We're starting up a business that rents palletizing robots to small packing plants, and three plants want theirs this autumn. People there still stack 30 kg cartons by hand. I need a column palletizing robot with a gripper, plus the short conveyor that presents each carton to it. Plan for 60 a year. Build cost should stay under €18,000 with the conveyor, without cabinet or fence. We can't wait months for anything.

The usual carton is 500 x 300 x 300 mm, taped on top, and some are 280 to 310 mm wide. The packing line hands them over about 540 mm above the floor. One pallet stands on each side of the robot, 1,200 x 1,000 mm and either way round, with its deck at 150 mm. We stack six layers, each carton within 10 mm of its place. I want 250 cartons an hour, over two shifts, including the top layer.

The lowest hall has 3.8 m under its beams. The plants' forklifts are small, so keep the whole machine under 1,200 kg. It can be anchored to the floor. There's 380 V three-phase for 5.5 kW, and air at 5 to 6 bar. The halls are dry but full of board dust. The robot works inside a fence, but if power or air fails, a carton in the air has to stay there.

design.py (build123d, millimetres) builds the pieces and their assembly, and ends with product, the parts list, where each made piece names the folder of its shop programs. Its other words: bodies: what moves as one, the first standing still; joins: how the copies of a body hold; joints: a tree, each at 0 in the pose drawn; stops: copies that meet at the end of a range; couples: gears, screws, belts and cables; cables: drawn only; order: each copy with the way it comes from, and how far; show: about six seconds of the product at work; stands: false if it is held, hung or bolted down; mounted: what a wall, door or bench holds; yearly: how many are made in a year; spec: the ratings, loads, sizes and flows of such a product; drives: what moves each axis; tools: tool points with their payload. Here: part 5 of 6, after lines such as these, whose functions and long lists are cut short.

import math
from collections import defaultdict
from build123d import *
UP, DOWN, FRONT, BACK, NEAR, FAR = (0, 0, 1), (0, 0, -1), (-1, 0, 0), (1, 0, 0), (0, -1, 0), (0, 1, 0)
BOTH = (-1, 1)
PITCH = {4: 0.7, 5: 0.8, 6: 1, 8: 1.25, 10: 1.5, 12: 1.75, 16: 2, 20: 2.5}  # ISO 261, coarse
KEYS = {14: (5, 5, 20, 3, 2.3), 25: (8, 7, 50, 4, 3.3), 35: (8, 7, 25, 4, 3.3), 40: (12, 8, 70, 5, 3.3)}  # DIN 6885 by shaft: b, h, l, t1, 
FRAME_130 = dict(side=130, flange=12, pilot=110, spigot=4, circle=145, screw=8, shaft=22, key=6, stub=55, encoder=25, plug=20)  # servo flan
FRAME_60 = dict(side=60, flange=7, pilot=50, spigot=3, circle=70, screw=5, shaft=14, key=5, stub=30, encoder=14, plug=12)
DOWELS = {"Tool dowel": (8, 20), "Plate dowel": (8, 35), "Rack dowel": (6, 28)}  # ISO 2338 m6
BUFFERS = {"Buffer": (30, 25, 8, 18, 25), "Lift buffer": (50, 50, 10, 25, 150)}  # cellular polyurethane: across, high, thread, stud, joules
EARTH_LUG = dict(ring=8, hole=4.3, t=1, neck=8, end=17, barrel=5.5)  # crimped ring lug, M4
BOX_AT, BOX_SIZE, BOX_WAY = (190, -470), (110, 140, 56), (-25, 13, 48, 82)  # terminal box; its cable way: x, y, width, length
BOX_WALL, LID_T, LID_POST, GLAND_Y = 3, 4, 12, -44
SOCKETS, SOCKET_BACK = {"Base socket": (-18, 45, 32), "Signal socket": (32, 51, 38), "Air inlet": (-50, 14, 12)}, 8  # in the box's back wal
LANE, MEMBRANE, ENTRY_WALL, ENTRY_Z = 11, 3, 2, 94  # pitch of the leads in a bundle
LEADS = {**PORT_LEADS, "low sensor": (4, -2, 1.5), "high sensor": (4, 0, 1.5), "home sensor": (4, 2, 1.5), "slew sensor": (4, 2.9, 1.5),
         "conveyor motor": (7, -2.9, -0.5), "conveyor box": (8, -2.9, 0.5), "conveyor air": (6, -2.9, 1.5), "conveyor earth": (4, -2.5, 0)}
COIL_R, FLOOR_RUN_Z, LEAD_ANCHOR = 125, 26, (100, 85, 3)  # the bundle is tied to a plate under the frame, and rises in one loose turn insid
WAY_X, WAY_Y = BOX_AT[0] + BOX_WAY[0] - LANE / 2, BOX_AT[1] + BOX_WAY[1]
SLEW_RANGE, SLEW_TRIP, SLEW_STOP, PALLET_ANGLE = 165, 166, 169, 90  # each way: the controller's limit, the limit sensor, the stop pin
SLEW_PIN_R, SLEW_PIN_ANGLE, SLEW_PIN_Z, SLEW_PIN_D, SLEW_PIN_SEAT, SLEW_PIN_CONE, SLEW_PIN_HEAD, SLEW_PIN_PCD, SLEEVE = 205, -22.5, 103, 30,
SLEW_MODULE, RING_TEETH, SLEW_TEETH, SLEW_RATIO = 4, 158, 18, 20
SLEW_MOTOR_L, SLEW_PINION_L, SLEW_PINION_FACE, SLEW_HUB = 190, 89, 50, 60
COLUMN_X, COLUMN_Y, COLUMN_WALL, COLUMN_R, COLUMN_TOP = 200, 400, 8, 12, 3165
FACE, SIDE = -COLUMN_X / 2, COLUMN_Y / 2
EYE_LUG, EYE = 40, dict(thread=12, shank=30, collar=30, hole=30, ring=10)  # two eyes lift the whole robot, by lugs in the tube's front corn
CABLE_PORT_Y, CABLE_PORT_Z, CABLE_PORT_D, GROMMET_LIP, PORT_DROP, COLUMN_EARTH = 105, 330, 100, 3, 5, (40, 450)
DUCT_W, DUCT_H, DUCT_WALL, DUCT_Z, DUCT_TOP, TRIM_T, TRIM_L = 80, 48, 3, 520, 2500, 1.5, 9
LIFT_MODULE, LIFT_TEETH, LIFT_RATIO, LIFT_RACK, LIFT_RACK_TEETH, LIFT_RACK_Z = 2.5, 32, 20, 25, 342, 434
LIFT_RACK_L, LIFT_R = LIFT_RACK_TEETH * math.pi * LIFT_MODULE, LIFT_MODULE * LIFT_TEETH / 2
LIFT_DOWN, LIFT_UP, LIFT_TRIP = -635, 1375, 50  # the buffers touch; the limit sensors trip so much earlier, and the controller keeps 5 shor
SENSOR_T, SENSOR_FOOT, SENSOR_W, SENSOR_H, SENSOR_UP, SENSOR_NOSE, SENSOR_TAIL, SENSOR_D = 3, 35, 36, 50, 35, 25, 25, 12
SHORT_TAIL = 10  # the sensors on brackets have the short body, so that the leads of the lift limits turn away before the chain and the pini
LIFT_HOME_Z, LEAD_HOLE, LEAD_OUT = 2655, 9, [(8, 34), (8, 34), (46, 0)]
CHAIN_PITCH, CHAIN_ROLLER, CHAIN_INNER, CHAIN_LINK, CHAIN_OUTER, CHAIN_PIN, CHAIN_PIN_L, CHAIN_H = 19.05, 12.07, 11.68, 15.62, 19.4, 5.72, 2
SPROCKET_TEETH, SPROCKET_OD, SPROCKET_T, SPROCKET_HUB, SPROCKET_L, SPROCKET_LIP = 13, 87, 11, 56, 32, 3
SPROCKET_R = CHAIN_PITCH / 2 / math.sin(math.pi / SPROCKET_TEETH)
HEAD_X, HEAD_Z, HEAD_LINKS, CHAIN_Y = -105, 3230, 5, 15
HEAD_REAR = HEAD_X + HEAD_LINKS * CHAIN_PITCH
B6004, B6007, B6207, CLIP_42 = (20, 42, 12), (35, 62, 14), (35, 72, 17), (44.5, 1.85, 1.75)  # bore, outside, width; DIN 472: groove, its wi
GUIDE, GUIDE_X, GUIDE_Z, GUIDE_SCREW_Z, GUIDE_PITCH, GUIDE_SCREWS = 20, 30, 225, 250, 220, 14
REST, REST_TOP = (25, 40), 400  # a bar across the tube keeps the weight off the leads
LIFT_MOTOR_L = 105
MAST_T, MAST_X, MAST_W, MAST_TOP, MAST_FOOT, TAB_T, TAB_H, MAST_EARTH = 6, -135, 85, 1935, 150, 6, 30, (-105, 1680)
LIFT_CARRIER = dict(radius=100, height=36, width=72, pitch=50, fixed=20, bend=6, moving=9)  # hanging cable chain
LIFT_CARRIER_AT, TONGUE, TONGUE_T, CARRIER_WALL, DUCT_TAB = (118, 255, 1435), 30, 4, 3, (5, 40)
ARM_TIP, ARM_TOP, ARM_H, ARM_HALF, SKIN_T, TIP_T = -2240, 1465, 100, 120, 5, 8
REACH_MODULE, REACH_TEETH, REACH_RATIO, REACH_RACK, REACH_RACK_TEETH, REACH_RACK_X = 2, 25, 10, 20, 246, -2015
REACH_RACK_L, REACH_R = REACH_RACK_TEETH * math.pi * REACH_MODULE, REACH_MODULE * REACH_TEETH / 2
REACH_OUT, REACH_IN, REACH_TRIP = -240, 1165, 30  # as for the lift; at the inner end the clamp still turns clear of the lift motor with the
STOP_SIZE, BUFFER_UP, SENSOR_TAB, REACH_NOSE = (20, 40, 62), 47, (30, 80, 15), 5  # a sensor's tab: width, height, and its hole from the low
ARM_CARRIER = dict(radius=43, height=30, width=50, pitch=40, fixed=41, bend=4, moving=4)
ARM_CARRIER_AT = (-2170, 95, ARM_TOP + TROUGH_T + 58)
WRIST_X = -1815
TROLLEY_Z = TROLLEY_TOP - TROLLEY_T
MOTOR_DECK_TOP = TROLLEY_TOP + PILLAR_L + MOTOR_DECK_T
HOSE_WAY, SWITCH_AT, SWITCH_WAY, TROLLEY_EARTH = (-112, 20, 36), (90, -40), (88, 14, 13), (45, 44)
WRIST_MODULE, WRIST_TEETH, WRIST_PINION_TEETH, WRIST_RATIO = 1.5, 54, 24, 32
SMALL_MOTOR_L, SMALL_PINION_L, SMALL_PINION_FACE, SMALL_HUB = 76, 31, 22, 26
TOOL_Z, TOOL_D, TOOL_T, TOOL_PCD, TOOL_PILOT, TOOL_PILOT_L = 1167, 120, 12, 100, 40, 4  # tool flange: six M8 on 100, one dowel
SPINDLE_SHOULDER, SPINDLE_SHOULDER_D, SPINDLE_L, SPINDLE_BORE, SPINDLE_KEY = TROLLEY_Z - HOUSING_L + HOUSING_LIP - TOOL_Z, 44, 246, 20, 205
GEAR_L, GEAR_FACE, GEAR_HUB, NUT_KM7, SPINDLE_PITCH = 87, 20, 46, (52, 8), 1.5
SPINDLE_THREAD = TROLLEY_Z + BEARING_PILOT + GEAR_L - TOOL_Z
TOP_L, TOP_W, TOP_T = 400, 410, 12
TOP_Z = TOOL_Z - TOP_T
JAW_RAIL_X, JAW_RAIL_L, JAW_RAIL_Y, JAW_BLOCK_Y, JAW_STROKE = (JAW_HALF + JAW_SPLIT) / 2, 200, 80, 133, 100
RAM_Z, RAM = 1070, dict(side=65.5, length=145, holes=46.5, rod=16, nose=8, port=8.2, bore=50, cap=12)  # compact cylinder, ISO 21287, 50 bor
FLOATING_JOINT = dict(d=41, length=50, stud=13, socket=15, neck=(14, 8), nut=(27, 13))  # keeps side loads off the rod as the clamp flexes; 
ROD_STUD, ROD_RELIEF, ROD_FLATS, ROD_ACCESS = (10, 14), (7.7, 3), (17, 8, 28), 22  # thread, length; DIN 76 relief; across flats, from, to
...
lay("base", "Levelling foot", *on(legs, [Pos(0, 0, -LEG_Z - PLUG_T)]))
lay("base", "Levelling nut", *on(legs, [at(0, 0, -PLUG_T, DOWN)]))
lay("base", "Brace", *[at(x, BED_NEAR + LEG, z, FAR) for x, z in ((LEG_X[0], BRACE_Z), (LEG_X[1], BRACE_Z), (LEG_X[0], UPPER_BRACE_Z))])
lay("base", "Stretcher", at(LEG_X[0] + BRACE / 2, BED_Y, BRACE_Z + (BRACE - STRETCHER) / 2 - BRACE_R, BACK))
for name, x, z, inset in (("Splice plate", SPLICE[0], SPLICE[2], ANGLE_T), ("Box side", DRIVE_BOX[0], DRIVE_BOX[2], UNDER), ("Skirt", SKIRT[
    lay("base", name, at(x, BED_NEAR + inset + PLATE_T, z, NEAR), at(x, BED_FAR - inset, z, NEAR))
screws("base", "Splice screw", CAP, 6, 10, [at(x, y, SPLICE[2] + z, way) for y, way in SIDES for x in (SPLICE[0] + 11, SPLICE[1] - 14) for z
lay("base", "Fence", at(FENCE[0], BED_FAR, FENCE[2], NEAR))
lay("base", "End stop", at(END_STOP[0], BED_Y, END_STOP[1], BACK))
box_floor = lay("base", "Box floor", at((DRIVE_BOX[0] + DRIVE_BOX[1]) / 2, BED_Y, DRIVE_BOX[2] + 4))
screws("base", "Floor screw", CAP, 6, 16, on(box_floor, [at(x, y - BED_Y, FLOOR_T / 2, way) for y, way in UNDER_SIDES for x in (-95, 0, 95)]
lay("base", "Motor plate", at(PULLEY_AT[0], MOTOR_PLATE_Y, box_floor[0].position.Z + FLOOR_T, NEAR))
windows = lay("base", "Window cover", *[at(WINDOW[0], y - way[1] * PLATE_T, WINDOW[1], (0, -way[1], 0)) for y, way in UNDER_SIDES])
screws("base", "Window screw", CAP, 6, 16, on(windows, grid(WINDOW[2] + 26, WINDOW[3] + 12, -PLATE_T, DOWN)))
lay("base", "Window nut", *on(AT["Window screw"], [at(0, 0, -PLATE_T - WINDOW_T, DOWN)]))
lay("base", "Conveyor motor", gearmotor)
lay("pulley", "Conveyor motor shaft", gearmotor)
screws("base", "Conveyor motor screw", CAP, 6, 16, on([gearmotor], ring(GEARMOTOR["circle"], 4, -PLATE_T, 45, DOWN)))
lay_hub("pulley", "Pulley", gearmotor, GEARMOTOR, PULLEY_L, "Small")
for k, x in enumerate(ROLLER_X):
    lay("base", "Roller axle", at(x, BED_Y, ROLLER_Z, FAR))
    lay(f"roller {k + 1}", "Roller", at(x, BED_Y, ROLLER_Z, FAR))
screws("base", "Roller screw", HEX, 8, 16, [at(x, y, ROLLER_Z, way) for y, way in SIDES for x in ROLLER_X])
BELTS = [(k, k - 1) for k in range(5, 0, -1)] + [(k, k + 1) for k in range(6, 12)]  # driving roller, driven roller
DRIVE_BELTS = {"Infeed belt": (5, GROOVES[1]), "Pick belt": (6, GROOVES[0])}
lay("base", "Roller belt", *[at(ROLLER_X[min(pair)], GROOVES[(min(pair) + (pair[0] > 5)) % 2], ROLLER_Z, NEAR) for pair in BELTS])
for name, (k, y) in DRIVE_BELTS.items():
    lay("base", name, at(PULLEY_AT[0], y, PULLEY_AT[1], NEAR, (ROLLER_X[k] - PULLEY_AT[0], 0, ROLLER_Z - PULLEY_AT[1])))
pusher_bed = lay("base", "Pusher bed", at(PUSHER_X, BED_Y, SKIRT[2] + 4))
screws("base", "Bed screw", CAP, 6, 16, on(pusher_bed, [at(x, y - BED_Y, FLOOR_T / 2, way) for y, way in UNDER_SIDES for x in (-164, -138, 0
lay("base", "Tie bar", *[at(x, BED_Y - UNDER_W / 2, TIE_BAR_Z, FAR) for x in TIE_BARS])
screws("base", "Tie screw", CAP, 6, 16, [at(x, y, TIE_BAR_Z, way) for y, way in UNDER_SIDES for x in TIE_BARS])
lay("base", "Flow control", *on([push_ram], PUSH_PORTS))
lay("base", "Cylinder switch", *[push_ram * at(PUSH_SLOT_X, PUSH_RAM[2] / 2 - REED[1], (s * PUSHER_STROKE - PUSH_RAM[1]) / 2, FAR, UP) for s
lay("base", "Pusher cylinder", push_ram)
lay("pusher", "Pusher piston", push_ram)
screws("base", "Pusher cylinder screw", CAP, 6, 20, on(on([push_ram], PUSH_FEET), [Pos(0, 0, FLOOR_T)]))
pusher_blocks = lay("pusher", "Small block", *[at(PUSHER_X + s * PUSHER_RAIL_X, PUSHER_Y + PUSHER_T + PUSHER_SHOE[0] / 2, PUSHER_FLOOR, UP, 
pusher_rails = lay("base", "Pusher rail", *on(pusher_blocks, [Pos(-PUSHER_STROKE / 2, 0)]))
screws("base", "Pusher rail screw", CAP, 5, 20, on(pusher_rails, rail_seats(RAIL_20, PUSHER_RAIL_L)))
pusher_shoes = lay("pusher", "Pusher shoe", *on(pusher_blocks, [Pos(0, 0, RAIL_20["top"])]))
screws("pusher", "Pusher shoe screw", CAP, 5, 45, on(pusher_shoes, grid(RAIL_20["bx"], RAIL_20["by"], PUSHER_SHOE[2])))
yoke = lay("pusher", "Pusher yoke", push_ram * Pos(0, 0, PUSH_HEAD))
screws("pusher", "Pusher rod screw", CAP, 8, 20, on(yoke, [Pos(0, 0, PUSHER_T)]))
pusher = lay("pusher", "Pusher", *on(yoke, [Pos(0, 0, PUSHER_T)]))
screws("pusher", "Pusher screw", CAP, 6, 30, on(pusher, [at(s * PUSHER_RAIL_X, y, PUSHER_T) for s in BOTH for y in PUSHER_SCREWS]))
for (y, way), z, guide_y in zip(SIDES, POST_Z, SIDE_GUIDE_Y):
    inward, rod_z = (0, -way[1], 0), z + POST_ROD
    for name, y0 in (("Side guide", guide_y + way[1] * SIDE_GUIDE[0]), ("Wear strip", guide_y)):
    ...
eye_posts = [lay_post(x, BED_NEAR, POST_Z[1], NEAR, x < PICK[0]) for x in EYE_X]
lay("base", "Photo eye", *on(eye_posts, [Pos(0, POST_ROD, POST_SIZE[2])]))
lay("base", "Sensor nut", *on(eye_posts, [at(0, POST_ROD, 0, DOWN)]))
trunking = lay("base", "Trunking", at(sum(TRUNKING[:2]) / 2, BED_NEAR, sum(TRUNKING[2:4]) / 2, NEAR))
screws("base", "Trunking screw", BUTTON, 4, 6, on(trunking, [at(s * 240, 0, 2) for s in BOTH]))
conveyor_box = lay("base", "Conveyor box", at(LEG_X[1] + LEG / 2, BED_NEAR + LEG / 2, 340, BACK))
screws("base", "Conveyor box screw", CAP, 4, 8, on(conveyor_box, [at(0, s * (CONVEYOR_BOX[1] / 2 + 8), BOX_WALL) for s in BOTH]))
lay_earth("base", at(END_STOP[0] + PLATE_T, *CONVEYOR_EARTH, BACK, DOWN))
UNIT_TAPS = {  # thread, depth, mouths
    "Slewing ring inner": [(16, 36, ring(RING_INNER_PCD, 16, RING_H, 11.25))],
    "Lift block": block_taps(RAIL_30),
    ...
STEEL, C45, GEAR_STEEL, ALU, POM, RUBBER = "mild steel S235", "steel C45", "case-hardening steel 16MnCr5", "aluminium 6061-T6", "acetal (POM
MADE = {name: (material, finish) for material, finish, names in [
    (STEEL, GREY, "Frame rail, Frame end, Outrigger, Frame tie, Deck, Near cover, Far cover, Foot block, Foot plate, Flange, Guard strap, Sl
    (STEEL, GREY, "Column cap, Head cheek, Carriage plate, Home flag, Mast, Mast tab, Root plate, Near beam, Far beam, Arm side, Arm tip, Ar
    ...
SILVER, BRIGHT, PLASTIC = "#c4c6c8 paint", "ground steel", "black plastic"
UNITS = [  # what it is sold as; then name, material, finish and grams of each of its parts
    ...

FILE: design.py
    ("rotary push-in pneumatic fitting G1/8, 6 mm tube, 10 bar", ("Swivel fitting", "brass", "nickel", 16)),
    ("one-way flow control valve G1/8, 6 mm tube, throttles the exhaust, 10 bar", ("Flow control", "brass", "nickel", 25)),
    ("pilot-operated check valve with exhaust throttle and gauge port, G1/8, 6 mm tube, 10 bar", ("Grip check", "brass", "nickel", 60)),
    *[("cellular polyurethane buffer {} x {}, one stud M{} x {}, {} J".format(*BUFFERS[name]), (name, "TPU", "black rubber", grams)) for name, grams in (("Buffer", 22), ("Lift buffer", 85))],
    ("polyurethane buffer sleeve {} x {} x {}, 90 Shore A".format(*SLEEVE), ("Slew sleeve", "TPU", "black rubber", 35)),
    ("star knob 40, M8x20 stud, DIN 6336", ("Star knob", "PA6-GF30", PLASTIC, 30)),
    ("lifting eye, grade 8, M12 x 30 shank, 2000 kg in line", ("Eye bolt", "steel", "zinc steel", 170)),
    ("machine foot with anchor lug, M12 stud 80 long, dish 60", ("Levelling foot", "steel", "zinc steel", 160)),
    ("thrust pad M10 x 80, base 30", ("Press pad", "steel", "zinc steel", 90)),
    ("bore circlip DIN 472 42 x 1.75, groove 44.5 x 1.85", ("Sprocket clip", "spring steel", "blackened steel", 5)),
    *[("heavy washer DIN 7349, 8.4 x 21 x 4", (name, "steel", "zinc steel", 9)) for name in ("Shoe washer", "Cap washer")],
    ("lock nut KM7, M35x1.5, with locking insert", ("Spindle nut", "steel", "blackened steel", 70)),
    *[("parallel key DIN6885 A {} x {} x {}, steel C45".format(*KEYS[shaft]), (name, C45, "bright steel", grams)) for name, shaft, grams in (("Slew key", 40, 50), ("Lift key", 25, 21), ("Spindle key", 35, 10), ("Small key", 14, 4))],
]
STANDARD = {"Axle nut": "ISO4032 M12", "Axle washer": "ISO7089 M12", "Levelling nut": "ISO4032 M12",
            "Pad nut": f"ISO4032 M{PAD_THREAD}", "Window nut": "ISO4032 M6", "Post nut": "ISO4032 M6", "Post washer": "ISO7089 M6", "Shelf washer": "ISO7089 M5", **{name: "ISO2338 {}x{}".format(*size) for name, size in DOWELS.items()},
            "Head bearing outer": "BEARING 6004", "Head bearing inner": "BEARING 6004", **{name: "{} M{}x{}".format(*size) for name, size in SCREW.items()}}


def xyz(vector):
    return [round(v, 3) for v in vector]


def thread(male, d, pitch, start, end):
    return {"male": male, "d": d, "pitch": pitch, "from": xyz(start), "to": xyz(end)}


THREADS = {name: [thread(male, d, pitch, (0, 0, z0), (0, 0, z1))] for name, male, d, pitch, z0, z1 in [
    *[(name, True, 12, 1, 0, -nose - SENSOR_T) for name, nose in (("Sensor", SENSOR_NOSE), ("Reach sensor", REACH_NOSE), ("Photo eye", SENSOR_NOSE))], ("Sensor nut", False, 12, 1, 0, 4), ("Cable gland", True, 12, 1.5, 0, -6), ("Air inlet", True, 12, 1.5, 0, -SOCKET_BACK),
    *[(name, True, *G18, 0, -6) for name in ("Air fitting", "Swivel fitting", "Flow control", "Grip check")], *[(name, True, size[2], PITCH[size[2]], 0, -size[3]) for name, size in BUFFERS.items()],
    ("Floating joint", True, ROD_STUD[0], PITCH[ROD_STUD[0]], 0, -FLOATING_JOINT["stud"]), ("Star knob", True, 8, 1.25, 0, -KNOB["stud"]), ("Eye bolt", True, EYE["thread"], PITCH[EYE["thread"]], 0, -EYE["shank"]),
    ("Levelling foot", True, 12, 1.75, 28, 108), ("Press pad", True, PAD_THREAD, PITCH[PAD_THREAD], 20, 100), ("Spindle nut", False, B6207[0], SPINDLE_PITCH, 0, NUT_KM7[1])]}
for name, taps in UNIT_TAPS.items():
    THREADS[name] = THREADS.get(name, []) + [thread(False, d, {G18[0]: G18[1], 12: 1.5 if name == "Terminal box" else 1.75}.get(d) or PITCH[d], place.position, (place * Pos(0, 0, -depth)).position) for d, depth, places in taps for place in places]

PIECES = {name: {"folder": name.lower().replace(" ", "_"), "material": material, "finish": finish} for name, (material, finish) in MADE.items()}
PIECES.update({name: {"bought": sold_as, **({"finish": "blackened steel"} if name in SCREW else {})} for name, sold_as in STANDARD.items()})
for sold_as, *parts in UNITS:
    for name, material, finish, grams in parts:
        PIECES[name] = {"bought": sold_as, "material": material, "finish": finish, "grams": grams, **({"threads": THREADS[name]} if name in THREADS else {})}
PIECES["Sprocket clip"]["flexible"] = True
for name in ("Panel screw", "Tab screw"):
    PIECES[name]["finish"] = "zinc steel"
PIECES["Spindle"]["threads"] = [thread(True, B6207[0], SPINDLE_PITCH, (0, 0, SPINDLE_L), (0, 0, SPINDLE_THREAD))]

for name, d, t, spots in (("Leg plug", 12, PLUG_T, [0]), ("Pad bar", PAD_THREAD, PAD_BAR[2], [y - AT["Pad bar"][0].position.Y for y in PRESS_PADS])):
    PIECES[name]["threads"] = [thread(False, d, PITCH[d], (0, y, 0), (0, y, t)) for y in spots]


def copies(name, *numbers):
    return [f"{name}-{k}" for k in numbers or range(1, len(AT[name]) + 1)]


def place_of(copy):
    name, number = copy.rsplit("-", 1)
    return AT[name][int(number) - 1]


def heading(place):
    return xyz(Plane(place).z_dir)


BODIES = {"base": []}
for name in AT:
    for copy, body in zip(copies(name), BODY[name]):
        BODIES.setdefault(body, []).append(copy)


def joined(how, name, *others):
    """Each copy of a piece to the next of the other copies in turn."""
    return [[copy, others[k % len(others)], how] for k, copy in enumerate(copies(name))]


def welded(name, *others):
    return joined("weld", name, *others)


# Welds are MAG fillets; tabs, flags and sheet are stitched.
RAILS, ENDS, OUTRIGGERS, LEGS = copies("Frame rail"), copies("Frame end"), copies("Outrigger"), ["Leg-1", "Leg-2", "Box leg-1", "Leg-3"]
BEAMS, ARM_SIDES, PICK_SIDES, BARS = ["Near beam-1", "Far beam-1"], copies("Arm side"), ["Near pick side-1", "Far pick side-1"], ["Fixed bar-1", "Moving bar-1"]
JOINS = [
    *[[rail, other, "weld"] for rail in RAILS for other in ENDS[:2] + copies("Frame tie") + ["Deck-1"]],
    *welded("Outrigger", *RAILS), *welded("Outrigger", *ENDS[2:]), *welded("Foot block", *RAILS * 2, *OUTRIGGERS), *welded("Near cover", ENDS[2]), *welded("Far cover", ENDS[3]),
    *welded("Foot block", *copies("Foot plate")), *welded("Lead anchor", RAILS[0]), *welded("Sensor stand", "Frame tie-1"), *welded("Slew flag", "Guard-1"),
    *[join for name in ("Column tube", "Gusset", "Tall gusset") for join in welded(name, "Flange-1")],
    *[join for name in ("Gusset", "Tall gusset", "Rail pad", "Rack pad", "Lift stop", "Weight rest", "Eye lug", "Cap lug", "Cable duct") for join in welded(name, "Column tube-1")],
    *welded("Duct tab", "Cable duct-1"), *welded("Head cheek", "Column cap-1"),
    *welded("Home flag", "Carriage plate-1"), *welded("Limit flag", "Carriage plate-1"), *welded("Mast", "Carriage plate-1"), *welded("Mast tab", "Mast-1"),
    *[[beam_, other, "weld"] for beam_ in BEAMS for other in ("Root plate-1", "Arm tip-1", "Arm tie-1")],
    *welded("Arm side", *BEAMS), *welded("Arm side", "Root plate-1"), *welded("Near pad", BEAMS[0]), *welded("Far pad", BEAMS[1]), *welded("Trough", BEAMS[1]), *welded("Cable shield", ARM_SIDES[1]), *welded("Sensor tab", ARM_SIDES[1]),
    *welded("Jaw shelf", *BARS), *welded("Jaw rib", *sorted(BARS * 2)), *welded("Jaw rib", *sorted(copies("Jaw shelf") * 2)), *welded("Pad bar", BARS[1]),
    *welded("Leg cap", *LEGS), *welded("Leg cap", "Near infeed side-1", "Far infeed side-1", *PICK_SIDES), *welded("Leg plug", *LEGS),
    *welded("Brace", *LEGS[::2]), *welded("Brace", *LEGS[1::2]), *[["Stretcher-1", brace_, "weld"] for brace_ in copies("Brace", 1, 2)],
    *[join for name in ("Box side", "Skirt", "Stop arm") for join in welded(name, *PICK_SIDES)],
    *welded("Stop arm", "End stop-1"), *welded("Fence", PICK_SIDES[1]), *welded("Motor plate", "Box floor-1"),
    *joined("glue", "Near lining", *copies("Near panel")), *joined("glue", "Far lining", "Far panel-1"), *PRESSED, *joined("press", "Slew sleeve", "Slew pin-1"),
    *joined("clamp", "Duct trim", "Cable duct-1"), *joined("clamp", "Cylinder switch", *sorted(["Clamp cylinder-1", "Pusher cylinder-1"] * 2)),
]


def joint(name, kind, on_body, moves, copy, axis, span=None):
    return {"name": name, "type": kind, "on": on_body, "moves": moves, "at": xyz(place_of(copy).position), "axis": list(axis), **({"range": span} if span else {})}


def idler(body, on_body, copy, axis):
    return joint(body, "hinge", on_body, body, copy, axis)


JOINTS = [
    # Slew, lift and reach are given from stop to stop; the controller keeps inside their limit sensors
    joint("slew", "hinge", "base", "column", "Slewing ring inner-1", UP, [-SLEW_STOP, SLEW_STOP]),
    # Nothing but the controller makes the lift wait for the slew: over the conveyor it keeps the clamp above the rollers, and over a pallet the whole stroke is free
    {**joint("lift", "slide", "column", "carriage", "Lift block-1", UP, [LIFT_DOWN, LIFT_UP]), "after": {"slew": PALLET_ANGLE}},
    joint("reach", "slide", "carriage", "trolley", "Small block-1", BACK, [REACH_OUT, REACH_IN]),
    joint("wrist", "hinge", "trolley", "clamp", "Wrist bearing inner-1", UP, [-180, 180]),
    joint("grip", "slide", "clamp", "jaw", "Long block-1", NEAR, [0, JAW_STROKE]),
    joint("counterweight", "slide", "column", "counterweight", "Guide shoe-1", UP, [-LIFT_UP, -LIFT_DOWN]),
    joint("push", "slide", "base", "pusher", "Pusher piston-1", NEAR, [0, PUSHER_STROKE]),
    idler("slew pinion", "column", "Slew reducer output-1", UP), idler("slew rotor", "column", "Slew motor shaft-1", UP),
    idler("lift pinion", "carriage", "Lift gearbox output-1", BACK), idler("lift rotor", "carriage", "Lift motor shaft-1", UP),
    idler("reach pinion", "trolley", "Reach reducer output-1", UP), idler("reach rotor", "trolley", "Small motor shaft-1", UP),
    idler("wrist pinion", "trolley", "Wrist reducer output-1", UP), idler("wrist rotor", "trolley", "Small motor shaft-2", UP),
    idler("front sprocket", "column", "Head sprocket-1", FAR), idler("rear sprocket", "column", "Head sprocket-2", FAR),
    idler("pulley", "base", "Conveyor motor shaft-1", FAR),
    *[idler(f"roller {k + 1}", "base", copy, FAR) for k, copy in enumerate(copies("Roller"))],
]
STOPS = [{"joint": name, "at": value, "between": between} for name, value, *between in [
    *[("slew", s * SLEW_STOP, "Slew sleeve-1", "Deck-1") for s in BOTH],
    ("lift", LIFT_DOWN, "Lift buffer-1", "Lift stop-1"), ("lift", LIFT_UP, "Lift buffer-2", "Lift stop-2"),
    ("reach", REACH_OUT, "Riser-1", "Buffer-1"), ("reach", REACH_IN, "Riser-1", "Buffer-3"),
    *[("grip", value, "Clamp piston-1", "Clamp cylinder-1") for value in (0, JAW_STROKE)],
    *[("push", value, "Pusher piston-1", "Pusher cylinder-1") for value in (0, PUSHER_STROKE)]]]


def couple(follows, drive, ratio, *between, **more):
    return {"follows": follows, "drive": drive, **({"ratio": ratio} if ratio else {}), **({"between": list(between)} if between else {}), **more}


COUPLES = [
    couple("slew pinion", "slew", RING_TEETH / SLEW_TEETH, "Slew pinion-1", "Slewing ring outer-1"),
    couple("lift pinion", "lift", -math.degrees(1 / LIFT_R), "Lift pinion-1", "Lift rack-1"),
    couple("reach pinion", "reach", -math.degrees(1 / REACH_R), "Reach pinion-1", "Reach rack-1"),
    couple("wrist pinion", "wrist", -WRIST_TEETH / WRIST_PINION_TEETH, "Wrist pinion-1", "Wrist gear-1"),
    *[couple(f"{name.lower()} rotor", f"{name.lower()} pinion", ratio, f"{name} reducer input-1", f"{name} reducer output-1", unit=True) for name, ratio in (("Slew", SLEW_RATIO), ("Reach", REACH_RATIO), ("Wrist", WRIST_RATIO))],
    couple("lift rotor", "lift pinion", LIFT_RATIO, "Lift gearbox worm-1", "Lift gearbox output-1", unit=True),
    # The roller chain is pinned to carriage and counterweight. Its links are drawn at one height of the carriage; the last of the cables is its pitch line, which follows the lift
    couple("counterweight", "lift", -1, cable=True),
    *[couple(f"{name} sprocket", "lift", 360 / (SPROCKET_TEETH * CHAIN_PITCH), cable=True) for name in ("front", "rear")],
    *[couple(f"roller {k + 1}", "pulley", None, f"Roller-{k + 1}", "Pulley-1", belt=f"{name}-1") for name, (k, y) in DRIVE_BELTS.items()],
    *[couple(f"roller {b + 1}", f"roller {a + 1}", None, f"Roller-{b + 1}", f"Roller-{a + 1}", belt=belt) for (a, b), belt in zip(BELTS, copies("Roller belt"))],
]


def drive(name, case, shaft, torque, rpm, ratio, efficiency, radius=None, brake=False):
    """Rated and peak output of a servo through its gearing: N m on a hinge, N on a pinion of this radius."""
    rated = torque * ratio * efficiency / (radius / 1000 if radius else 1)
    speed = rpm / ratio * (math.pi * radius / 30 if radius else 6)
    return {"joint": name, "by": [case, shaft], "rated": round(rated), "peak": round(2.5 * rated), "speed": round(speed), "brake": brake}


DRIVES = [
    {**drive("slew", "Slew motor-1", "Slew motor shaft-1", 7.2, 2000, SLEW_RATIO * RING_TEETH / SLEW_TEETH, 0.85, brake=True), "peak": 2000},  # limited in its driver to stay under the reducer's 260 N m
    {**drive("lift", "Lift motor-1", "Lift motor shaft-1", 4.8, 3000, LIFT_RATIO, 0.78, LIFT_R, brake=True), "rated": 1500, "peak": 3000},  # limited in its driver to the gearbox's 60 N m, and twice that
    drive("reach", "Small motor-1", "Small motor shaft-1", 1.27, 3000, REACH_RATIO, 0.9, REACH_R),
    {**drive("wrist", "Small motor-2", "Small motor shaft-2", 1.27, 3000, WRIST_RATIO * WRIST_TEETH / WRIST_PINION_TEETH, 0.85), "rated": 45, "peak": 100, "speed": 120},  # limited in its driver
    {"joint": "grip", "by": ["Clamp cylinder-1", "Clamp piston-1"], "rated": 880, "peak": 1050, "speed": 250},  # at 5 and 6 bar; the throttles set both cylinders' speeds
    {"joint": "push", "by": ["Pusher cylinder-1", "Pusher piston-1"], "rated": 300, "peak": 360, "speed": 300},  # drawing in, at 5 and 6 bar
    {"joint": "pulley", "by": ["Conveyor motor-1", "Conveyor motor shaft-1"], "rated": 6.8, "peak": 10, "speed": 810},
]


def point(body, spot, way):
    return [body, xyz(Vector(spot)), xyz(Vector(way).normalized())]


def lane(stations, a, b):
    """One lead of a bundle, a lanes across it and b lanes over it."""
    frames = [(body, Vector(spot), Vector(way).normalized(), Vector(way).cross(Vector(across)).normalized()) for body, spot, way, across in stations]
    return [point(body, spot + (over.cross(way) * a + over * b) * LANE, way) for body, spot, way, over in frames]


def route(body, *points, origin=(0, 0, 0)):
    return [point(body, Vector(origin) + Vector(spot), way) for spot, way in points]


def at_wrist(body, *points):
    return route(body, *points, origin=(WRIST_X, 0, 0))


def tail(copy, z, side=-1, x=0):
    """The end of a lead that meets a copy along its axis."""
    place = place_of(copy)
    return [point(BODY[copy.rsplit("-", 1)[0]][int(copy.rsplit("-", 1)[1]) - 1], (place * Pos(x, 0, z)).position, Plane(place).z_dir * side)]


def plug(name, number, frame, length, encoder=False):
    """The end of a lead in a servo's power or encoder socket."""
    place = AT[name][number - 1] * at(frame["side"] / 2 + frame["plug"], 0, length + (frame["encoder"] / 2 - 1 if encoder else -frame["plug"]), FRONT)
    return [point(BODY[name][number - 1], place.position, Plane(place).z_dir)]

def cable(d, *parts, finish="black rubber"):
    return {"d": d, "finish": finish, "through": sum(parts, [])}


def from_socket(name, a, b):
    """Motors and earth have one socket, encoders, sensors and valves another, and the air its coupling."""
    socket = "Air inlet" if name.endswith("air") else "Base socket" if name.endswith(("power", "motor", "earth")) else "Signal socket"
    pitch = SOCKETS[socket][2] / 10
    return route("base", ((AT[socket][0] * Pos(a * pitch, -b * pitch, -SOCKET_BACK)).position, FRONT))


def lead(name, stations, *parts, **look):
    """A lead that leaves its socket, keeps its lane along these stations, and then goes its own way."""
    d, a, b = LEADS[name]
    return cable(d, from_socket(name, a, b), lane(stations, a, b), *parts, **look)


def lug(number):
    """The end of an earth wire in its lug's barrel."""
    place = AT["Earth lug"][number - 1] * at(EARTH_LUG["end"], 0, EARTH_LUG["barrel"] / 2 + EARTH_LUG["t"] / 5, FRONT)
    return [point(BODY["Earth lug"][number - 1], place.position, Plane(place).z_dir)]


EARTH = "#7fae1c plastic"
UNDER_FRAME = [("base", (WAY_X, WAY_Y, ENTRY_Z), DOWN, FAR), *[("base", (x, WAY_Y, FLOOR_RUN_Z), FRONT, FAR) for x in (100, -20)], *[("base", (-COIL_R, y, FLOOR_RUN_Z), FAR, BACK) for y in (-350, -170)]]
INTO_COLUMN = UNDER_FRAME + [
    ("base", (-COIL_R, 0, 45), (0, 1, 0.2), BACK), ("base", (0, COIL_R, 82), (1, 0, 0.2), NEAR), ("base", (COIL_R, 0, 115), (0, -1, 0.2), FRONT),
    ("base", (45, -105, 143), (-1, -0.1, 0.2), FAR), ("base", (-28, -35, 176), (0, 1, 0.7), BACK), ("column", (-12, 25, 245), (0.3, 0.6, 1), (1, -0.6, 0))]
OUT_OF_PORT = INTO_COLUMN + [("column", (-FACE - COLUMN_WALL / 2, CABLE_PORT_Y, CABLE_PORT_Z - PORT_DROP), BACK, NEAR)]
HANG_X, HANG_Y, HANG_Z, HANG_R = *LIFT_CARRIER_AT, LIFT_CARRIER["radius"]
TO_CARRIAGE = OUT_OF_PORT + [
    ("column", (150, CABLE_PORT_Y, 385), UP, NEAR), *[("column", (DUCT_H / 2 - FACE - 1, CABLE_PORT_Y, z), UP, NEAR) for z in (DUCT_Z, DUCT_TOP + 5)],
    ("column", (170, (CABLE_PORT_Y + HANG_Y) / 2, DUCT_TOP + 95), (0.6, 1, 0), UP), ("column", (HANG_X + HANG_R, HANG_Y, DUCT_TOP), DOWN, FAR),
    ("carriage", (HANG_X + HANG_R, HANG_Y, HANG_Z), DOWN, FAR), ("carriage", (HANG_X, HANG_Y, HANG_Z - HANG_R + 3), FRONT, FAR), ("carriage", (HANG_X - HANG_R, HANG_Y, HANG_Z), UP, FAR),
    ("carriage", (HANG_X - HANG_R, HANG_Y, MAST_TOP + 5), UP, FAR), ("carriage", (-30, HANG_Y, MAST_TOP + 53), FRONT, FAR), ("carriage", (-78, HANG_Y, MAST_TOP + 5), DOWN, FAR),
    ("carriage", (-78, HANG_Y, 1690), DOWN, FAR), ("carriage", (-160, HANG_Y - 10, 1612), FRONT, FAR), ("carriage", (-235, 160, 1610), NEAR, FRONT)]
LOOP_X, LOOP_Y, LOOP_Z, LOOP_R = ARM_CARRIER_AT[0], ARM_CARRIER_AT[1] - LANE / 2, ARM_CARRIER_AT[2], ARM_CARRIER["radius"]
TO_ARM = TO_CARRIAGE + [("carriage", (-305, 84, 1572), (-1, 0, -0.6), FAR)]
TO_TROLLEY = TO_ARM + [("carriage", (-500, LOOP_Y, LOOP_Z - LOOP_R), FRONT, FAR), ("trolley", (LOOP_X, LOOP_Y, LOOP_Z - LOOP_R), FRONT, FAR), ("trolley", (LOOP_X - LOOP_R + 3, LOOP_Y, LOOP_Z), UP, FAR),
                       ("trolley", (LOOP_X, LOOP_Y, LOOP_Z + LOOP_R), BACK, FAR), ("trolley", (WRIST_X - 190, LOOP_Y, LOOP_Z + LOOP_R - 4), BACK, FAR),
                       ("trolley", (WRIST_X - 125, LOOP_Y, LOOP_Z + LOOP_R - 4), BACK, FAR)]
SPINDLE_TOP, SENSOR_END, SHORT_END = TOOL_Z + SPINDLE_L + 6, SENSOR_TAIL - SENSOR_T, SHORT_TAIL - SENSOR_T
BOX_FOOT, BOX_TOP = [xyz((conveyor_box[0] * Pos(0, s * CONVEYOR_BOX[1] / 2, CONVEYOR_BOX[2] / 2)).position) for s in BOTH]


def to_conveyor(y):
    """Across the floor and up into the drive box."""
    return route("base", ((-260, 60, 6), (-1, 1, 0)), ((-758, 330, 5), FRONT), ((-1230, 203, 5), (-1, -0.25, 0)), ((-1550, 120, 5), FRONT), ((-2060, 135, 5), FRONT), ((-2216, 100, 90), (-1, -0.2, 1)),
                 ((-2288, 75, 247), UP), ((-2215, 80, PULLEY_AT[1]), BACK), origin=(0, y, 0))


def to_conveyor_box(name, aside, **look):
    onward = route("base", ((-2070, 10, PULLEY_AT[1]), NEAR), ((-2050, -100, 325), (0.5, -1, -0.5)), ((-1990, -165, 271), (1, -0.2, -1)), ((-1821, -170, 198), BACK), ((-1572, -162, 232), (1, 0, 0.2)), (BOX_FOOT, UP), origin=(aside, aside, 0))
    return lead(name, UNDER_FRAME, to_conveyor(aside - 9), onward, **look)


def to_pusher(d, start, copy, top, aside=0):
    """From the conveyor's box, under the rollers and down to a port or switch of the pusher's cylinder."""
    x, y, z = place_of(copy).position
    return cable(d, route("base", (Vector(BOX_TOP) + Vector(start), UP), ((-1560, start[1] - 124, 440), (-1, 1, 0.2)), *[((x + run, y + aside, 473), FRONT) for run in (130, 22)]), tail(copy, top))


def to_lift_sensor(k, name):
    """Up inside the column, in front of the counterweight, and out beside the sensor."""
    place, (x, y) = LIFT_SENSORS[k], LEAD_OUT[k]
    local = lambda *spot: (place * Pos(*spot)).position
    inside, out = local(x, y, -COLUMN_WALL - 16), Plane(place).z_dir
    hook = [(local(SHORT_TAIL + 15, y / 2, SENSOR_UP - 4), UP)] if y else []
    return lead(name, INTO_COLUMN, route("column", (Vector(inside.X, inside.Y, REST_TOP - 45), UP), (inside - Vector(0, 0, 20), UP), (local(x, y, -COLUMN_WALL / 2), out), (local(x, y, 6), out), *hook), tail(f"Sensor-{k + 3}", SHORT_END))


def to_reach_sensor(k, name, *run):
    """Clipped along the arm's far side; the clips are left out"""
    x, y, z = AT["Reach sensor"][k - 1].position
    way = route("carriage", ((-300, 175, 1540), (-1, -0.6, -1)), *[((end, ARM_HALF + 3, 1425), FRONT) for end in run], ((x + 16, y + 68, z + 16), (-1, 0, -1)))
    return lead(name, TO_CARRIAGE[:-1], way, tail(f"Reach sensor-{k}", SENSOR_NOSE + SENSOR_END - REACH_NOSE))


def from_clamp_box(k):
    return tail("Clamp box-1", CLAMP_BOX[2] + 6, 1, CLAMP_BOX_PORTS[k])


def through_top(way, x, y, heading):
    """Through one of the clamp plate's two holes, so far off its centre."""
    return (TOP_WAYS[way][0] + x, TOP_WAYS[way][1] + y, TOP_Z + TOP_T / 2), heading


def down_spindle(x, y):
    return at_wrist("trolley", ((x, y, SPINDLE_TOP), DOWN)) + at_wrist("clamp", ((x, y, TOP_Z + 2), DOWN))


# Supply of the cabinet: 380 V three-phase with neutral and earth, 5.5 kW; from it 24 V, 5 A. It holds the main switch, a 20 A breaker, a type B residual current breaker, the drivers with their
# braking resistors, and a fuse for each driver and for the 24 V. Air at 6 bar comes to the air inlet from a filter and a lockable shut-off valve on the cabinet.
# Power socket, 20 contacts: three phases for each of five motors, two for each brake, and earth. Signal socket, 40 contacts: four encoders with their screens, 15 inputs, 3 valve outputs, 24 V and 0 V.
# Stop, category 1: a stop button, the gate's request or a limit sensor makes all drivers brake at their peak torque, the slew in 0.35 s and 11 degrees. After 0.5 s a safety relay takes the torque off
# in two channels and drops the slew and lift brakes; only then does the gate unlock. If the mains fail, both brakes drop at once, and the drivers short the reach and wrist windings, which brakes them.
# The robot works inside that fence: its racks, pinions and jaws have no guards of their own.
# Slew and lift servos: a 1.5 kW driver each, 5.4 A, 14 A peak, and each brake from a 24 V 1 A output, by a 4 x 1.5 + 2 x 0.5 lead (d 10).
# Reach and wrist servos: a 400 W driver each, on 220 V from one phase and neutral, 2.8 A, 9 A peak, by a 4 x 0.5 lead (d 6). Each encoder: 5 V from its driver, by a screened lead (d 5).
# In the cable chains the power leads lie outside, at 10 and 8 diameters, and the others at 6 or more.
# Seven proximity sensors (slew limit and home, both lift limits and lift home, both reach limits) and the supply's pressure switch: 24 V inputs, by 3 x 0.25 leads (d 4).
# Clamp box, by a 7 x 0.25 lead (d 6): two 24 V 0.15 A outputs for the valve; inputs for jaw open, jaw shut on nothing, and the pressure behind the check valve.
# The lift rises only while that pressure is over 4 bar and neither switch is on, and comes down over the conveyor only while the pusher's switch says that it is out of the way.
# Conveyor: the gear motor's contactor and overload relay, 0.5 A, by a 4 x 0.75 lead (d 7). Its box, by an 8 x 0.5 lead (d 8): 24 V, one 0.15 A output for the pusher's valve,
# and inputs for its cylinder's two switches and the two photo eyes.
# Earth: a 4 mm2 wire (d 4) to a screw of its own on the floor frame, the column, the carriage, the trolley and the conveyor, and a core to each motor.
# From the lead anchor to the column's port the leads, rated for torsion, lie free for 1.1 m in a loose turn: 150 degrees a metre. Through the wrist the clamp's lead lies free for 0.75 m
# and is rated for 360 degrees a metre; the hose ends in a rotary fitting.
CABLES = [
    lead("slew power", OUT_OF_PORT, route("column", ((182, 114, 400), UP), ((190, 110, 512), UP)), plug("Slew motor", 1, FRAME_130, SLEW_MOTOR_L)),
    lead("slew encoder", OUT_OF_PORT, route("column", ((178, 94, 400), UP), ((178, 102, 535), UP)), plug("Slew motor", 1, FRAME_130, SLEW_MOTOR_L, True)),
    lead("lift power", TO_CARRIAGE, route("carriage", ((-250, 70, 1560), (0, -0.6, -1)), ((-262, 42, 1440), DOWN), ((-250, 55, 1310), (0, 0.4, -1)), ((-235, 130, 1252), FAR), ((-240, 200, 1190), DOWN), ((-255, 228, 1045), DOWN)), plug("Lift motor", 1, FRAME_130, LIFT_MOTOR_L)),
    lead("lift encoder", TO_CARRIAGE, route("carriage", ((-240, 80, 1550), (0, -0.6, -1)), ((-275, 42, 1440), DOWN), ((-265, 55, 1310), (0, 0.4, -1)), ((-250, 130, 1254), FAR), ((-250, 210, 1190), DOWN), ((-260, 238, 1020), DOWN)), plug("Lift motor", 1, FRAME_130, LIFT_MOTOR_L, True)),
    lead("wrist power", TO_TROLLEY, plug("Small motor", 2, FRAME_60, SMALL_MOTOR_L)),
    lead("wrist encoder", TO_TROLLEY, plug("Small motor", 2, FRAME_60, SMALL_MOTOR_L, True)),
    lead("reach power", TO_TROLLEY, at_wrist("trolley", ((20, 85, 1520), BACK)), plug("Small motor", 1, FRAME_60, SMALL_MOTOR_L)),
    lead("reach encoder", TO_TROLLEY, at_wrist("trolley", ((20, 90, 1532), BACK)), plug("Small motor", 1, FRAME_60, SMALL_MOTOR_L, True)),
    lead("air", TO_TROLLEY, at_wrist("trolley", ((-88, 85, 1528), (0, -0.8, -1)), ((-106, 35, 1490), (-0.3, -1, -0.9)), ((HOSE_WAY[0], 7, MOTOR_DECK_TOP), DOWN), ((HOSE_WAY[0], 7, TROLLEY_Z), DOWN))),
    lead("clamp box", TO_TROLLEY, at_wrist("trolley", ((-30, 80, 1545), (0.8, -0.6, -0.5)), ((0, 20, 1480), (0, -0.5, -1))), down_spindle(0, 5),
         at_wrist("clamp", ((-35, -20, 1125), (-1, -0.7, 0)), through_top(1, 5, 3, UP), ((-85, -5, 1195), FAR), ((CLAMP_BOX_AT[0], CLAMP_BOX_AT[1] - CLAMP_BOX[1] / 2, TOOL_Z + CLAMP_BOX[2] / 2), FAR))),
    lead("pressure switch", TO_TROLLEY, at_wrist("trolley", ((40, 75, 1530), (1, -0.6, -0.6)), ((SWITCH_WAY[0], SWITCH_WAY[1] + 2, MOTOR_DECK_TOP + 10), DOWN), ((SWITCH_WAY[0], SWITCH_WAY[1] + 2, TROLLEY_Z - 2), DOWN), ((SWITCH_AT[0], SWITCH_AT[1] + 12, 1280), NEAR))),
    to_reach_sensor(1, "outer sensor", -480, -2040), to_reach_sensor(2, "inner sensor", -450),
    to_lift_sensor(0, "low sensor"), to_lift_sensor(1, "high sensor"), to_lift_sensor(2, "home sensor"),
    lead("slew sensor", UNDER_FRAME[:3], route("base", ((-260, -330, 6), (-1, 1, 0)), ((-430, -125, 12), (-0.4, 1, 0.2)), ((-452, -55, 95), UP), ((-488, -20, 158), (-0.2, 1, 0.3))), tail("Sensor-2", SHORT_END)),
    cable(4, from_socket("slew limit", -2.9, 1.5), route("base", *[((x, BOX_AT[1] + GLAND_Y, AT["Cable gland"][0].position.Z), FRONT) for x in (160, 115)]), tail("Sensor-1", SHORT_END)),
    # from the clamp box to the valve's coils, the cylinder's two switches and the grip's pressure switch
    cable(4, from_clamp_box(0), at_wrist("clamp", ((-135, 55, 1222), NEAR), ((-125, -65, 1192), (0.2, -1, -0.2)), ((VALVE_AT[0] - VALVE_SIZE[0] / 2, VALVE_AT[1], 1182), BACK))),
    cable(3, from_clamp_box(1), at_wrist("clamp", ((-105, 30, 1222), NEAR), through_top(1, -4, -6, DOWN), ((-72, -90, 1090), (0, -1, -0.6))), tail("Cylinder switch-1", REED[1] + 1)),
    cable(3, from_clamp_box(2), at_wrist("clamp", ((-90, 30, 1216), NEAR), through_top(1, -6, 5, DOWN), ((-72, -45, 1095), (0.4, 0, -1))), tail("Cylinder switch-2", REED[1] + 1)),
    cable(3, from_clamp_box(3), at_wrist("clamp", ((-35, 95, 1218), BACK), ((135, 90, 1205), BACK), ((GRIP_SWITCH_AT[0], GRIP_SWITCH_AT[1] + 12, 1205), NEAR))),
    # earth
    cable(4, from_socket("frame earth", -2.9, 1.5), lug(1), finish=EARTH),
    lead("column earth", OUT_OF_PORT, route("column", ((124, 58, 365), UP)), lug(2), finish=EARTH),
    lead("carriage earth", TO_CARRIAGE[:-3], lug(3), finish=EARTH),
    lead("trolley earth", TO_TROLLEY, at_wrist("trolley", ((-65, 78, 1525), (1, -0.8, -0.8)), ((-20, 48, 1460), (0.5, -0.1, -1))), lug(4), finish=EARTH),
    cable(4, route("base", (Vector(BOX_TOP) + Vector(16, 28, 0), UP)), lug(5), finish=EARTH),
    # air from the regulator to the pressure switch and the valve, and from the valve to both ends of the clamp cylinder
    cable(4, at_wrist("trolley", ((HOSE_WAY[0] + 18, -12, 1285), BACK), ((0, -62, 1285), BACK), ((SWITCH_AT[0] - 11, SWITCH_AT[1], 1285), BACK))),
    cable(6, at_wrist("trolley", ((HOSE_WAY[0], -7, TROLLEY_Z), UP), ((HOSE_WAY[0], -7, MOTOR_DECK_TOP + 5), UP), ((-58, -46, 1505), BACK)), down_spindle(0, -3.5),
          at_wrist("clamp", ((45, -35, 1122), (1, -0.3, 0)), ((140, -46, 1120), BACK), through_top(0, -6, -6, UP), ((80, -95, 1240), FRONT)), tail("Swivel fitting-1", PORT_TOP)),
    cable(6, tail("Air fitting-1", PORT_TOP, 1), at_wrist("clamp", ((70, -85, 1246), BACK), through_top(0, 6, 6, DOWN), ((130, -33, RAM_Z), FRONT)), tail("Grip check-1", CHECK_TOP)),
    cable(6, tail("Air fitting-2", PORT_TOP, 1), at_wrist("clamp", ((100, -98, 1234), BACK), through_top(0, 6, -6, DOWN), ((152, -100, 1085), (-0.5, -1, -0.3)), ((105, -158, RAM_Z), FRONT)), tail("Flow control-1", THROTTLE_TOP)),
    # the check valve's pilot, teed off the other port's feed, and its gauge port to the grip's pressure switch
    cable(4, route("clamp", *[(place.position, NEAR) for place in (grip_check * Pos(0, -CHECK_PORT[1], CHECK_PORT[0]), AT["Flow control"][0] * Pos(0, 6.5, THROTTLE_TOP - 7))])),
    cable(4, route("clamp", ((grip_check * Pos(0, CHECK_PORT[1], CHECK_PORT[0])).position, FAR)),
          at_wrist("clamp", ((85, 0, 1078), (1, -0.1, 0.3)), through_top(0, -6, 6, UP), ((168, -2, 1196), FAR), ((GRIP_SWITCH_AT[0], GRIP_SWITCH_AT[1] - 12, 1195), FAR))),
    # conveyor
    lead("conveyor motor", UNDER_FRAME, to_conveyor(-18), route("base", ((PULLEY_AT[0], MOTOR_PLATE_Y + GEARMOTOR["length"], PULLEY_AT[1]), NEAR))),
    to_conveyor_box("conveyor box", 0), to_conveyor_box("conveyor air", 8), to_conveyor_box("conveyor earth", 14, finish=EARTH),
    to_pusher(6, (0, 6, 0), "Flow control-2", THROTTLE_TOP), to_pusher(6, (0, 22, 0), "Flow control-3", THROTTLE_TOP),
    to_pusher(3, (-14, 28, 0), "Cylinder switch-3", REED[1] + 1, -18), to_pusher(3, (-14, 14, 0), "Cylinder switch-4", REED[1] + 1, 18),
    cable(4, route("base", (Vector(BOX_TOP) + Vector(8, -20, 0), UP), ((-1525, -275, 470), UP), ((-1550, -308, 585), UP)), tail("Photo eye-1", SENSOR_END)),
    cable(6, route("base", (Vector(BOX_TOP) + Vector(-8, -28, 0), UP), ((-1560, -252, 440), FRONT), ((-1640, -248, 470), FRONT), ((-2200, -250, 470), FRONT), ((-2236, -270, 510), UP), ((-2250, -302, 585), UP)), tail("Photo eye-2", SENSOR_END)),
    # the lift chain's pitch line, from the carriage's anchor pin over both sprockets to the counterweight's
    cable(4, *[route(body, ((x, CHAIN_Y + CHAIN_LINK / 2 + 0.5, z), way)) for body, x, z, way in (
        ("carriage", HEAD_X - SPROCKET_R, FRONT_PIN, UP), ("column", HEAD_X - SPROCKET_R, HEAD_Z, UP), ("front sprocket", HEAD_X, HEAD_Z + SPROCKET_R, BACK),
        ("rear sprocket", HEAD_REAR, HEAD_Z + SPROCKET_R, BACK), ("column", GUIDE_X, HEAD_Z, DOWN), ("counterweight", GUIDE_X, REAR_PIN, DOWN))], finish="blackened steel"),
]


def put(way, travel, *names):
    """One step; a name stands for all copies of its piece."""
    return [{"put": [copy for name in names for copy in (copies(name) if name in AT else [name])], "from": list(way), "travel": travel}]


def fit(name, *numbers, side=1, travel=None):
    """Copies that come in along their own axis: one step for each direction."""
    ways = defaultdict(list)
    for copy in copies(name, *numbers):
        ways[tuple(side * v + 0 for v in heading(place_of(copy)))].append(copy)
    return [step for way, some in ways.items() for step in put(way, travel or (SCREW[name][2] + 15 if name in SCREW else 40), *some)]


def group(name, way, travel, *steps):
    return [{"group": name, "steps": sum(steps, [])}] + put(way, travel, f"@{name}")


def unit(way, travel, name, number=1):
    parts = next(parts for sold_as, *parts in UNITS if parts[0][0] == name)
    return put(way, travel, *[f"{part[0]}-{number}" for part in parts])


def span(first, last):
    return range(first, last + 1)


def fit_sensor(k):
    return put(xyz(Plane(AT["Sensor bracket"][k - 1]).y_dir), 40, f"Sensor bracket-{k}") + fit("Sensor bracket screw", 2 * k - 1, 2 * k) + fit("Sensor", k, travel=30) + fit("Sensor nut", k, travel=26)


def fit_earth(k):
    return fit("Earth lug", k, travel=10) + fit("Earth washer", k, travel=10) + fit("Earth screw", k)


def fit_hub(name, size, k, way):
    return fit(f"{size} key", k, travel=10) + put(way, 100, name) + fit(f"{size} end washer", k) + fit(f"{size} end screw", k)


def sprocket(k):
    bearings = [step for j in (2 * k - 1, 2 * k) for step in put(NEAR, 40, f"Head bearing outer-{j}", f"Head bearing inner-{j}")]
    return group(f"sprocket {k}", UP, 100, put(UP, 50, f"Head sprocket-{k}"), bearings, put(NEAR, 10, f"Sprocket clip-{k}"), put(FAR, 45, f"Head axle-{k}"), put(NEAR, 15, f"Axle spacer-{k}"))


def slide_on(path, *names):
    return [{"put": list(names), "path": [list(move) for move in path]}]


# Floor frame, column, arm and jaws are welded, faced and drilled where their routings say so, and painted, before anything is screwed to them; the steps only say what is put where
ORDER = sum([
    put(UP, 100, "Frame rail"), put(UP, 100, "Frame tie"), put(UP, 100, "Outrigger"), put(UP, 100, "Frame end"), put(UP, 50, "Deck"), put(UP, 50, "Near cover", "Far cover"),
    put(UP, 50, "Sensor stand"), put(DOWN, 30, "Lead anchor", "Foot block"), put(DOWN, 30, "Foot plate"),
    unit(UP, 100, "Slewing ring outer"), fit("Ring screw"),
    # the column is craned on by the two eyes in their lugs
    group("column", UP, 50, put(UP, 50, "Column tube"), put(DOWN, 200, "Weight rest"), put(DOWN, 50, "Flange"), put(UP, 300, "Gusset", "Tall gusset"), put(FRONT, 60, "Rail pad", "Rack pad", "Lift stop"),
          put(UP, 50, "Cap lug", "Eye lug"), put(BACK, 60, "Cable duct"), put(BACK, 30, "Duct tab"), put(DOWN, 40, "Bore grommet")),
    group("slew pin", UP, 140, put(UP, 50, "Slew pin"), put(DOWN, 40, "Slew sleeve")), fit("Slew pin screw"),
    *[fit("Flange screw", *span(k, k + 3), travel=300) for k in (1, 5, 9, 13)], fit("Port entry", travel=15), fit("Duct trim", travel=15), fit_earth(2), put(UP, 2950, "Guide bar"), fit("Guide screw"), put(FRONT, 40, "Lift rail"), fit("Lift rail screw"), put(FRONT, 40, "Lift rack"), fit("Lift rack screw"),
    group("slew drive", UP, 150, unit(UP, 100, "Slew reducer"), put(DOWN, 100, "Slew seat"), fit("Slew reducer screw"), fit_hub("Slew pinion", "Slew", 1, DOWN)),
    fit("Slew seat screw", travel=200), fit("Plate dowel", 1, 2, travel=200), unit(UP, 60, "Slew motor"), fit("Slew motor screw", travel=250), fit_sensor(2),
    group("far guard", FAR, 450, put(UP, 50, "Guard-1"), put(FAR, 20, "Slew flag")), put(NEAR, 450, "Guard-2"), fit("Guard screw"), put(UP, 110, "Guard strap"), fit("Strap screw"), fit_sensor(1),
    put(UP, 20, "Base entry"), fit_earth(1), put(UP, 70, "Terminal box", "Base socket", "Signal socket"), fit("Terminal box screw"), fit("Cable gland", travel=10), fit("Air inlet", travel=15), put(UP, 20, "Terminal box lid"), fit("Lid screw"),
    # the counterweight is lowered by an eye in its tab, and parked by an M16 bolt through the column's back until the chain is on
    group("counterweight", UP, 1450, put(BACK, 50, "Rear slab"), put(FRONT, 50, "Weight spacer"), put(FRONT, 50, "Front slab"), fit("Weight screw"), fit("Guide shoe"), fit("Shoe washer"), fit("Shoe screw"), fit("Chain anchor", 1), fit("Anchor screw", *span(1, 4))),
    # the cheeks are welded on a distance piece as long as the axles
    group("head", UP, 50, put(UP, 50, "Column cap"), put(UP, 50, "Head cheek")), fit("Cap screw"), fit("Cap washer"), fit("Bar screw"), fit("Eye bolt"), sprocket(1), sprocket(2), fit("Axle bolt"), fit("Axle washer"), fit("Axle nut"),
    put(UP, 1900, *copies("Lift block", 1, 3)), put(UP, 1550, *copies("Lift block", 2, 4)), *[fit_sensor(k) for k in (3, 4, 5)],
    group("carriage", FRONT, 200, put(FRONT, 50, "Carriage plate"), put(NEAR, 50, "Home flag"), put(BACK, 50, "Limit flag"), put(FAR, 50, "Mast"), put(FAR, 50, "Mast tab"),
          fit("Buffer block"), fit("Buffer screw"), fit("Lift buffer", travel=30), fit("Chain anchor", 2), fit("Anchor screw", *span(5, 8)), fit_earth(3)),
    fit("Lift block screw"),
    group("lift drive", FRONT, 120, unit(FRONT, 50, "Lift gearbox"), put(BACK, 30, "Drive plate"), put(BACK, 30, "Pinion housing"), fit("Gearbox screw"),
          group("lift pinion", BACK, 150, put(BACK, 50, "Lift pinion"), unit(FRONT, 160, "Pinion bearing outer"), put(FRONT, 160, "Pinion spacer"), fit("Lift key", travel=10)),
          fit("Lift end washer"), fit("Lift end screw"), unit(DOWN, 60, "Lift motor"), fit("Lift motor screw")),
    fit("Drive plate screw"), fit("Plate dowel", 3, 4),
    group("arm", FRONT, 50, put(BACK, 50, "Root plate"), put(FRONT, 50, *BEAMS), put(UP, 100, "Arm tie"), put(DOWN, 50, "Near pad", "Far pad"), put(FRONT, 50, "Arm tip"), put(NEAR, 50, "Arm side-1"), put(FAR, 50, "Arm side-2"), put(UP, 50, "Trough"), put(FAR, 50, "Cable shield", "Sensor tab")),
    fit("Root screw"), fit("Plate dowel", 5, 6),
    # with the lift's brake on, the chain is pinned to the carriage and, through the hatch, to the counterweight; then the parking bolt comes out
    [{"put": ["Lift chain-1"], "in_place": "threaded"}], fit("Hatch cover"), fit("Hatch screw"),
    put(DOWN, 50, "Arm rail"), fit("Arm rail screw"), put(UP, 100, "Reach rack"), fit("Reach rack screw"), fit("Rack dowel"),
    slide_on([(1450, 0, 0), (0, 0, -200)], *copies("Small block", 1, 3)), slide_on([(1300, 0, 0), (0, 0, -200)], *copies("Small block", 2, 4)),
    fit("Stop block"), fit("Stop screw"), fit("Buffer", travel=20), fit("Reach sensor", travel=15), fit("Sensor nut", 6, 7, travel=10),
    group("trolley", DOWN, 150, put(UP, 50, "Trolley plate"), put(UP, 50, "Pillar"), fit("Pillar foot screw"), put(UP, 50, "Riser"),
          group("wrist housing", DOWN, 50, put(UP, 50, "Wrist housing"), put(UP, 150, "Wrist bearing outer-1", "Wrist bearing inner-1"), put(UP, 150, "Outer spacer", "Inner spacer"), put(UP, 50, "Wrist bearing outer-2", "Wrist bearing inner-2")),
          fit("Housing screw"), put(DOWN, 260, "Spindle"), fit("Spindle key", travel=10), put(UP, 110, "Wrist gear"), put(UP, 20, "Spindle nut"), put(DOWN, 30, "Air regulator", "Pressure switch-1"), fit("Air screw", *span(1, 4))),
    fit("Trolley screw"),
    group("motor deck", UP, 120, put(UP, 50, "Motor deck"), unit(UP, 60, "Reach reducer"), unit(UP, 60, "Wrist reducer"), fit("Small reducer screw"), fit_hub("Reach pinion", "Small", 1, DOWN), fit_hub("Wrist pinion", "Small", 2, DOWN)),
    fit("Pillar screw"), unit(UP, 40, "Small motor", 1), unit(UP, 40, "Small motor", 2), fit("Small motor screw"), put(UP, 50, "Chain bracket"), fit("Chain bracket screw"), fit_earth(4),
    [{"put": [f"{name} cable chain {part}-1" for part in ("run", "loop")], "in_place": "threaded"} for name in ("Lift", "Arm")], fit("Cable chain screw", travel=10),
    put(DOWN, 30, "Tool dowel"), put(DOWN, 50, "Clamp plate"), fit("Tool screw"), put(DOWN, 50, "Jaw rail"), fit("Jaw rail screw"), put(FAR, 100, "Long block"), put(DOWN, 50, "Jaw block"),
    put(UP, 40, "Clamp valve", "Clamp box", "Pressure switch-2"), fit("Valve screw"), fit("Clamp box screw"), fit("Air screw", 5, 6), fit("Air fitting", travel=10), fit("Swivel fitting", travel=10),
    group("fixed jaw", DOWN, 150, put(UP, 50, "Jaw shelf-1"), put(DOWN, 50, "Fixed bar"), put(DOWN, 100, *copies("Jaw rib", 1, 2)), unit(FAR, 100, "Clamp cylinder"), fit("Cylinder screw"),
          fit("Flow control", 1, travel=10), fit("Grip check", travel=10), fit("Cylinder switch", 1, 2, travel=10), put(FAR, 30, "Floating joint"), put(FAR, 30, "Rod link")),
    fit("Jaw block screw"),
    group("moving jaw", FAR, 180, put(UP, 50, "Jaw shelf-2"), put(DOWN, 50, "Moving bar"), put(DOWN, 100, *copies("Jaw rib", 3, 4)), put(NEAR, 50, "Pad bar"), put(DOWN, 60, "Press pad"), put(UP, 40, "Pad nut")),
    fit("Shelf washer"), fit("Shelf screw"), fit("Rod screw"),
    *[group(f"panel {k}", NEAR, 50, put(NEAR, 20, f"Near panel-{k}"), put(FAR, 20, f"Near lining-{k}")) for k in (1, 2)], group("far panel", FAR, 50, put(FAR, 20, "Far panel"), put(NEAR, 20, "Far lining")),
    fit("Panel screw"), fit("Tab screw"),
    # the conveyor's frame is welded on distance pieces as long as the roller axles and the tie bars
    put(UP, 50, "Leg", "Box leg"), put(DOWN, 30, "Leg plug"), put(UP, 30, "Leg cap"), put(FRONT, 60, "Brace"), put(UP, 60, "Stretcher"), put(UP, 50, "Near infeed side", "Far infeed side", "Near pick side", "Far pick side"),
    put(DOWN, 50, "Box side", "Skirt"), put(UP, 50, "Stop arm"), put(BACK, 30, "End stop"), put(FAR, 30, "Fence"),
    group("conveyor drive", FRONT, 300, put(UP, 30, "Box floor"), put(UP, 30, "Motor plate"), unit(FAR, 60, "Conveyor motor"), fit("Conveyor motor screw"), fit_hub("Pulley", "Small", 3, NEAR)),
    fit("Floor screw"), put(FRONT, 220, "Window cover"), fit("Window screw"), fit("Window nut", travel=10), put(UP, 110, "Splice plate"), fit("Splice screw"), put(DOWN, 200, "Tie bar"), fit("Tie screw"),
    group("pusher bed", DOWN, 100, put(UP, 30, "Pusher bed"), unit(UP, 60, "Pusher cylinder"), fit("Pusher cylinder screw"), fit("Pusher rail"), fit("Pusher rail screw"), put(FAR, 100, *copies("Small block", 5, 6)),
          fit("Pusher shoe"), fit("Pusher shoe screw"), put(UP, 80, "Pusher yoke"), fit("Pusher rod screw"), fit("Flow control", 2, 3, travel=10), fit("Cylinder switch", 3, 4, travel=10)),
    fit("Bed screw"),
    # each endless belt is slipped over its rollers' ends and stretched into the grooves before the roller screws go in
    *[unit(UP, 130, "Roller", k) for k in span(1, len(ROLLER_X))], [{"put": [copy], "in_place": "wound"} for name in ("Roller belt", *DRIVE_BELTS) for copy in copies(name)], fit("Roller screw"),
    put(UP, 280, "Pusher"), slide_on([(0, -40, 0), (0, 0, 280)], *copies("Pusher screw")),
